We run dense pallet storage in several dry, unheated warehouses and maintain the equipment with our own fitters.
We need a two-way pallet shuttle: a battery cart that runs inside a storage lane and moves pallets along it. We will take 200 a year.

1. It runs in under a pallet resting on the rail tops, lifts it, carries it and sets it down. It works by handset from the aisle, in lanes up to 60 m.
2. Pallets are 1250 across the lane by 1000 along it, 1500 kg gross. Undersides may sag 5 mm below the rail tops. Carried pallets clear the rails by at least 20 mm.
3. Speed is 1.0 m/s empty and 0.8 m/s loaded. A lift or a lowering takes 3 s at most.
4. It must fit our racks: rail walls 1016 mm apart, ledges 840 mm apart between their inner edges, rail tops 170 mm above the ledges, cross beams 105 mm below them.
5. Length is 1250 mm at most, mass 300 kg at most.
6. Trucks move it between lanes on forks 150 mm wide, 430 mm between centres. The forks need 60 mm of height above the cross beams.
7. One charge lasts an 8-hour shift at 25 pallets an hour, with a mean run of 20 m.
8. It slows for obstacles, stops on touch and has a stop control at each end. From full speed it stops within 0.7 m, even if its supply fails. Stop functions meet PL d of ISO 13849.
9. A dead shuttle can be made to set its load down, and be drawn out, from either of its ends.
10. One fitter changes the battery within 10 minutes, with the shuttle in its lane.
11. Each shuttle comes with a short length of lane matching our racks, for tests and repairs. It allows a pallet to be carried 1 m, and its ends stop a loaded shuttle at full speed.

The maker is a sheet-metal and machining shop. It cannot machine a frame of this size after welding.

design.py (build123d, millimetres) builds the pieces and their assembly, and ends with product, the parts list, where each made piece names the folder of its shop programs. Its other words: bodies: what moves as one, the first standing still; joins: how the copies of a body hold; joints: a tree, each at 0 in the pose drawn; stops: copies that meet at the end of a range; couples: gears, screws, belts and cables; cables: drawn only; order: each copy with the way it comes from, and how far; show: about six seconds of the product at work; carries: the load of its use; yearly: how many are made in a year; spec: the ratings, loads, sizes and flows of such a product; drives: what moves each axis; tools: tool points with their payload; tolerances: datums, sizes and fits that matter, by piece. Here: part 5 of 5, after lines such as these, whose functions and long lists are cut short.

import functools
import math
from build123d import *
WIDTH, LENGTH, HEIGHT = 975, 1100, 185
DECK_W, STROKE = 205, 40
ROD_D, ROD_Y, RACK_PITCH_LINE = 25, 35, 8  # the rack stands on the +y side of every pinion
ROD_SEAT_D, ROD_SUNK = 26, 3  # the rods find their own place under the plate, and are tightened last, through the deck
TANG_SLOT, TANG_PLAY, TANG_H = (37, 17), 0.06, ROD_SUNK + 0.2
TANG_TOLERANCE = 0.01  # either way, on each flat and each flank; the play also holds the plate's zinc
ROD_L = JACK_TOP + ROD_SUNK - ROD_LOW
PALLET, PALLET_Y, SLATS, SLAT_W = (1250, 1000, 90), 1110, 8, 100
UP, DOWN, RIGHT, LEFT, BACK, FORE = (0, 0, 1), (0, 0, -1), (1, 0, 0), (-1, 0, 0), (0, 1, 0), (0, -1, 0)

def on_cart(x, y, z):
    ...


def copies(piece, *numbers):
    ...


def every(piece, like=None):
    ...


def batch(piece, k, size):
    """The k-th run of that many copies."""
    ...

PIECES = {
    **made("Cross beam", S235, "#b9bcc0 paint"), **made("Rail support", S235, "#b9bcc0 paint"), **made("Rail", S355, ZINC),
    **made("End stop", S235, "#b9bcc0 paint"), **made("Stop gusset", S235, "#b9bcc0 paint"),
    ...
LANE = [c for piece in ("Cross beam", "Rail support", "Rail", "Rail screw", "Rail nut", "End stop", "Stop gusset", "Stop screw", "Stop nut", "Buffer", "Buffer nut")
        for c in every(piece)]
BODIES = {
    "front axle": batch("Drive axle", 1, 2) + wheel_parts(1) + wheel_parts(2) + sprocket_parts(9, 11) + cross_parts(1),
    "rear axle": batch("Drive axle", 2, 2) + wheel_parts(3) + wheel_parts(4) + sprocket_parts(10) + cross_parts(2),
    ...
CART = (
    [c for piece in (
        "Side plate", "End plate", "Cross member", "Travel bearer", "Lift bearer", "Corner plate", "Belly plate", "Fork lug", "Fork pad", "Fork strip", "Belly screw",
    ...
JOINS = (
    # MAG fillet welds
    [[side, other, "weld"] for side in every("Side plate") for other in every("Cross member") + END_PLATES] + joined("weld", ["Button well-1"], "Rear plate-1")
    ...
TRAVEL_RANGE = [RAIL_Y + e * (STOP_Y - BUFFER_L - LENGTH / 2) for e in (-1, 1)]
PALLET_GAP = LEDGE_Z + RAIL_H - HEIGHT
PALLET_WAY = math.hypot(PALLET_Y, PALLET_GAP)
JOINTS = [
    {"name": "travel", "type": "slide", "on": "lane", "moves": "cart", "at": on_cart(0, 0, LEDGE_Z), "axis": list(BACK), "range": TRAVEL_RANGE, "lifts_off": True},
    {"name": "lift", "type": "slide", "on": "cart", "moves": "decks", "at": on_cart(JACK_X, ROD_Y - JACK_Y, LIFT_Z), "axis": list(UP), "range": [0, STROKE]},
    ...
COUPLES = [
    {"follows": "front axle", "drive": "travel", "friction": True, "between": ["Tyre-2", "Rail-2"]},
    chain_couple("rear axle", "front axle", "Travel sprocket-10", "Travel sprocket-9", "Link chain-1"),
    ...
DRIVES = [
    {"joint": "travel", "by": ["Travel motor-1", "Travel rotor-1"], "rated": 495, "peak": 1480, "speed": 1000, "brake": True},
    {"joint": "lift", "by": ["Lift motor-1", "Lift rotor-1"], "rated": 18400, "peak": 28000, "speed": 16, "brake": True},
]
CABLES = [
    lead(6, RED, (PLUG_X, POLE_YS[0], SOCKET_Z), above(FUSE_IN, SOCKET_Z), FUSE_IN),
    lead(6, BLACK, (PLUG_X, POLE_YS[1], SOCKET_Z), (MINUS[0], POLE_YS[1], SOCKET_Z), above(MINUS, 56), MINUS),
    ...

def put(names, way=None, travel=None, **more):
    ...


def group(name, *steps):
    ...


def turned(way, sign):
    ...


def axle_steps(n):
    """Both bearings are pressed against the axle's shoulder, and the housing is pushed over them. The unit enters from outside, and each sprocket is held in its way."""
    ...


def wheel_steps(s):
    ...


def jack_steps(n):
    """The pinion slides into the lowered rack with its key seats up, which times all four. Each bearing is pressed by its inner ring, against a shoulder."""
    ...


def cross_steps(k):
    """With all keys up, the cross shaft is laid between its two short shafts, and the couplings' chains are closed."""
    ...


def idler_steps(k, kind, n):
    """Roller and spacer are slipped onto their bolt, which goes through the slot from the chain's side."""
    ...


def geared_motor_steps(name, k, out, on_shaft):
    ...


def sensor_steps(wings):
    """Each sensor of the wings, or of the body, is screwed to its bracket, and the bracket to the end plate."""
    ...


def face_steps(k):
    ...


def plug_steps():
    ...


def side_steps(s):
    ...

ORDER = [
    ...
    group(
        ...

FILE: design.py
        put(batch("Grommet", 1, 3), FORE, 15), put(batch("Grommet", 2, 3), BACK, 15),
        put(copies("Edge guard", 1, 3), LEFT, 20), put(copies("Edge guard", 2, 4), RIGHT, 20),
        put(batch("Cable clip", 1, 4), BACK, 60), put(batch("Cable clip", 2, 4), FORE, 60),
        *sensor_steps(wings=False),
        *geared_motor_steps("Travel", 1, LEFT, ["Pilot plate-1"]), put("Motor sprocket-1", LEFT, 50),
        *geared_motor_steps("Lift", 2, RIGHT, ["Lift drive sprocket-1", "Sprocket washer-1", "Sprocket screw-1"]),
        put(copies("Lift switch", 1, 2), LEFT, 25), put(copies("Thin nut", 5, 6), LEFT, 40), put(copies("Thin nut", 7, 8), RIGHT, 20),
        *sensor_steps(wings=True), *face_steps(1), *face_steps(2),
        *[step for n in range(1, 9) for step in axle_steps(n)], put(every("Set screw")[:12], UP, 20),
        *idler_steps(5, "Lift", 1), *[step for k in range(1, 5) for step in idler_steps(k, "Bogie", k)],
        *[step for n in range(1, 5) for step in jack_steps(n)], *side_steps(-1), *side_steps(1), *wheel_steps(-1), *wheel_steps(1),
        *[step for k in range(1, 5) for step in cross_steps(k)],
        *[step for k, way in ((1, BACK), (2, FORE)) for step in (put(batch("Chain shoe", k, 2), way, 30), put(batch("Shoe washer", k, 4), way, 10),
                                                                 put(batch("Shoe screw", k, 4), way, 40), put(batch("Shoe nut", k, 4), turned(way, -1), 15))],
        *[put(copy, in_place="wound") for piece in ("Bogie chain", "Link chain", "Motor chain", "Front lift chain", "Rear lift chain") for copy in every(piece)],
        *[put([f"Roller core-{k}", f"Guide roller-{k}"], UP, 40) for k in range(1, 5)], put(every("Roller screw"), UP, 45),
        # The electrics are built up on the belly plate, which then goes in from below.
        group("belly", put("Belly plate-1"), put(every("Fork lug") + every("Fork pad"), DOWN, 20), put(every("Fork strip"), DOWN, 20),
              put(["Antenna-1", "Buzzer-1", *every("Release socket")], DOWN, 45), put(["Thin nut-9", "Button nut-5", *copies("Lamp nut", 5, 6)], UP, 45),
              put(every("Servo driver") + every("IO hub") + ["Fuse block-1", "Contactor-1", "Minus post-1", "Converter-1", "Battery tray-1"], UP, 70),
              put(["Safety controller-1", "Power relay-1", "Precharge unit-1", *every("Release relay")], UP, 70),
              put(every("Floor screw"), UP, 15), *plug_steps(), put(every("Pillar") + every("Rubber mount") + every("Cable clip")[8:], UP, 15),
              group("control board", put("Control base-1"), put(every("Standoff"), DOWN, 15), put("Control board-1", UP, 15), put(every("Board screw"), UP, 15)),
              put("@control board", UP, 70), put("Control hood-1", UP, 70), put(every("Hood screw"), UP, 15)),
        put("@belly", DOWN, 140), put(every("Belly screw"), DOWN, 15),
        put("Battery-1", UP, 190), put(every("Battery plug") + ["Data plug-1"], LEFT, 20), group("strap", put("Battery strap-1"), put("Foam pad-1", DOWN, 10)),
        put("@strap", UP, 80), put(every("Thumb screw"), UP, 15),
        put("Centre cover-1", UP, 40), put(every("Cover screw"), UP, 15),
        *[step for k in (1, 2) for step in (group(f"deck {k}", put(f"Deck channel-{k}"), put(f"Deck end-{2 * k - 1}", FORE, 20), put(f"Deck end-{2 * k}", BACK, 20)),
                                            put(f"@deck {k}", UP, 90))],
        put(every("Deck screw"), UP, 20), put(every("Tread plate"), UP, 20), put(every("Tread screw"), UP, 15)),
    put("@shuttle", UP, 260), put("Pallet-1", UP, 100),
]

SHUTTLE_GRAMS, LANE_GRAMS = 250000, 120000
PAYLOAD_KG = 1500

product = {
    "name": "Two-way pallet shuttle",
    "yearly": 200,
    "pieces": PIECES,
    "bodies": {"lane": LANE, "cart": CART, **BODIES},
    "joins": JOINS,
    "joints": JOINTS,
    "stops": [{"joint": "lift", "at": 0, "between": ["Jack plate-1", "Jack housing-1"]}, {"joint": "lift", "at": STROKE, "between": ["End washer-9", "Rod sleeve-1"]},
              {"joint": "travel", "at": TRAVEL_RANGE[0], "between": ["Fascia-1", "Buffer-1"]},
              {"joint": "travel", "at": TRAVEL_RANGE[1], "between": ["Rear fascia-1", "Buffer-3"]}],
    "couples": COUPLES,
    "drives": DRIVES,
    "tools": [{"on": "Tread plate-1", "at": on_cart(0, 0, HEIGHT), "payload_kg": PAYLOAD_KG}],
    "carries": [{"on": every("Tread plate"), "newtons": round(9.81 * PAYLOAD_KG)}],
    "tolerances": {"Jack plate": {"features": [{"at": [s * TANG_SLOT[1] / 2, ROD_Y, ROD_SUNK / 2], "place": TANG_TOLERANCE} for s in (-1, 1)]},
                   "Rack rod": {"features": [{"at": [0, s * (TANG_SLOT[1] - TANG_PLAY) / 2, ROD_L - TANG_H / 2], "place": TANG_TOLERANCE} for s in (-1, 1)]}},
    "cables": CABLES,
    "order": ORDER,
    "show": [{"move": {"travel": PALLET_Y, "lift": PALLET_GAP, "pallet": PALLET_WAY}, "seconds": 1.5}, {"move": {"lift": STROKE}, "seconds": 1.9},
             {"move": {"travel": 0}, "seconds": 1.6}, {"move": {"lift": PALLET_GAP}, "seconds": 1.9}],
    "spec": {"grams": SHUTTLE_GRAMS + LANE_GRAMS, "volts": 48, "watts": 1100},
}
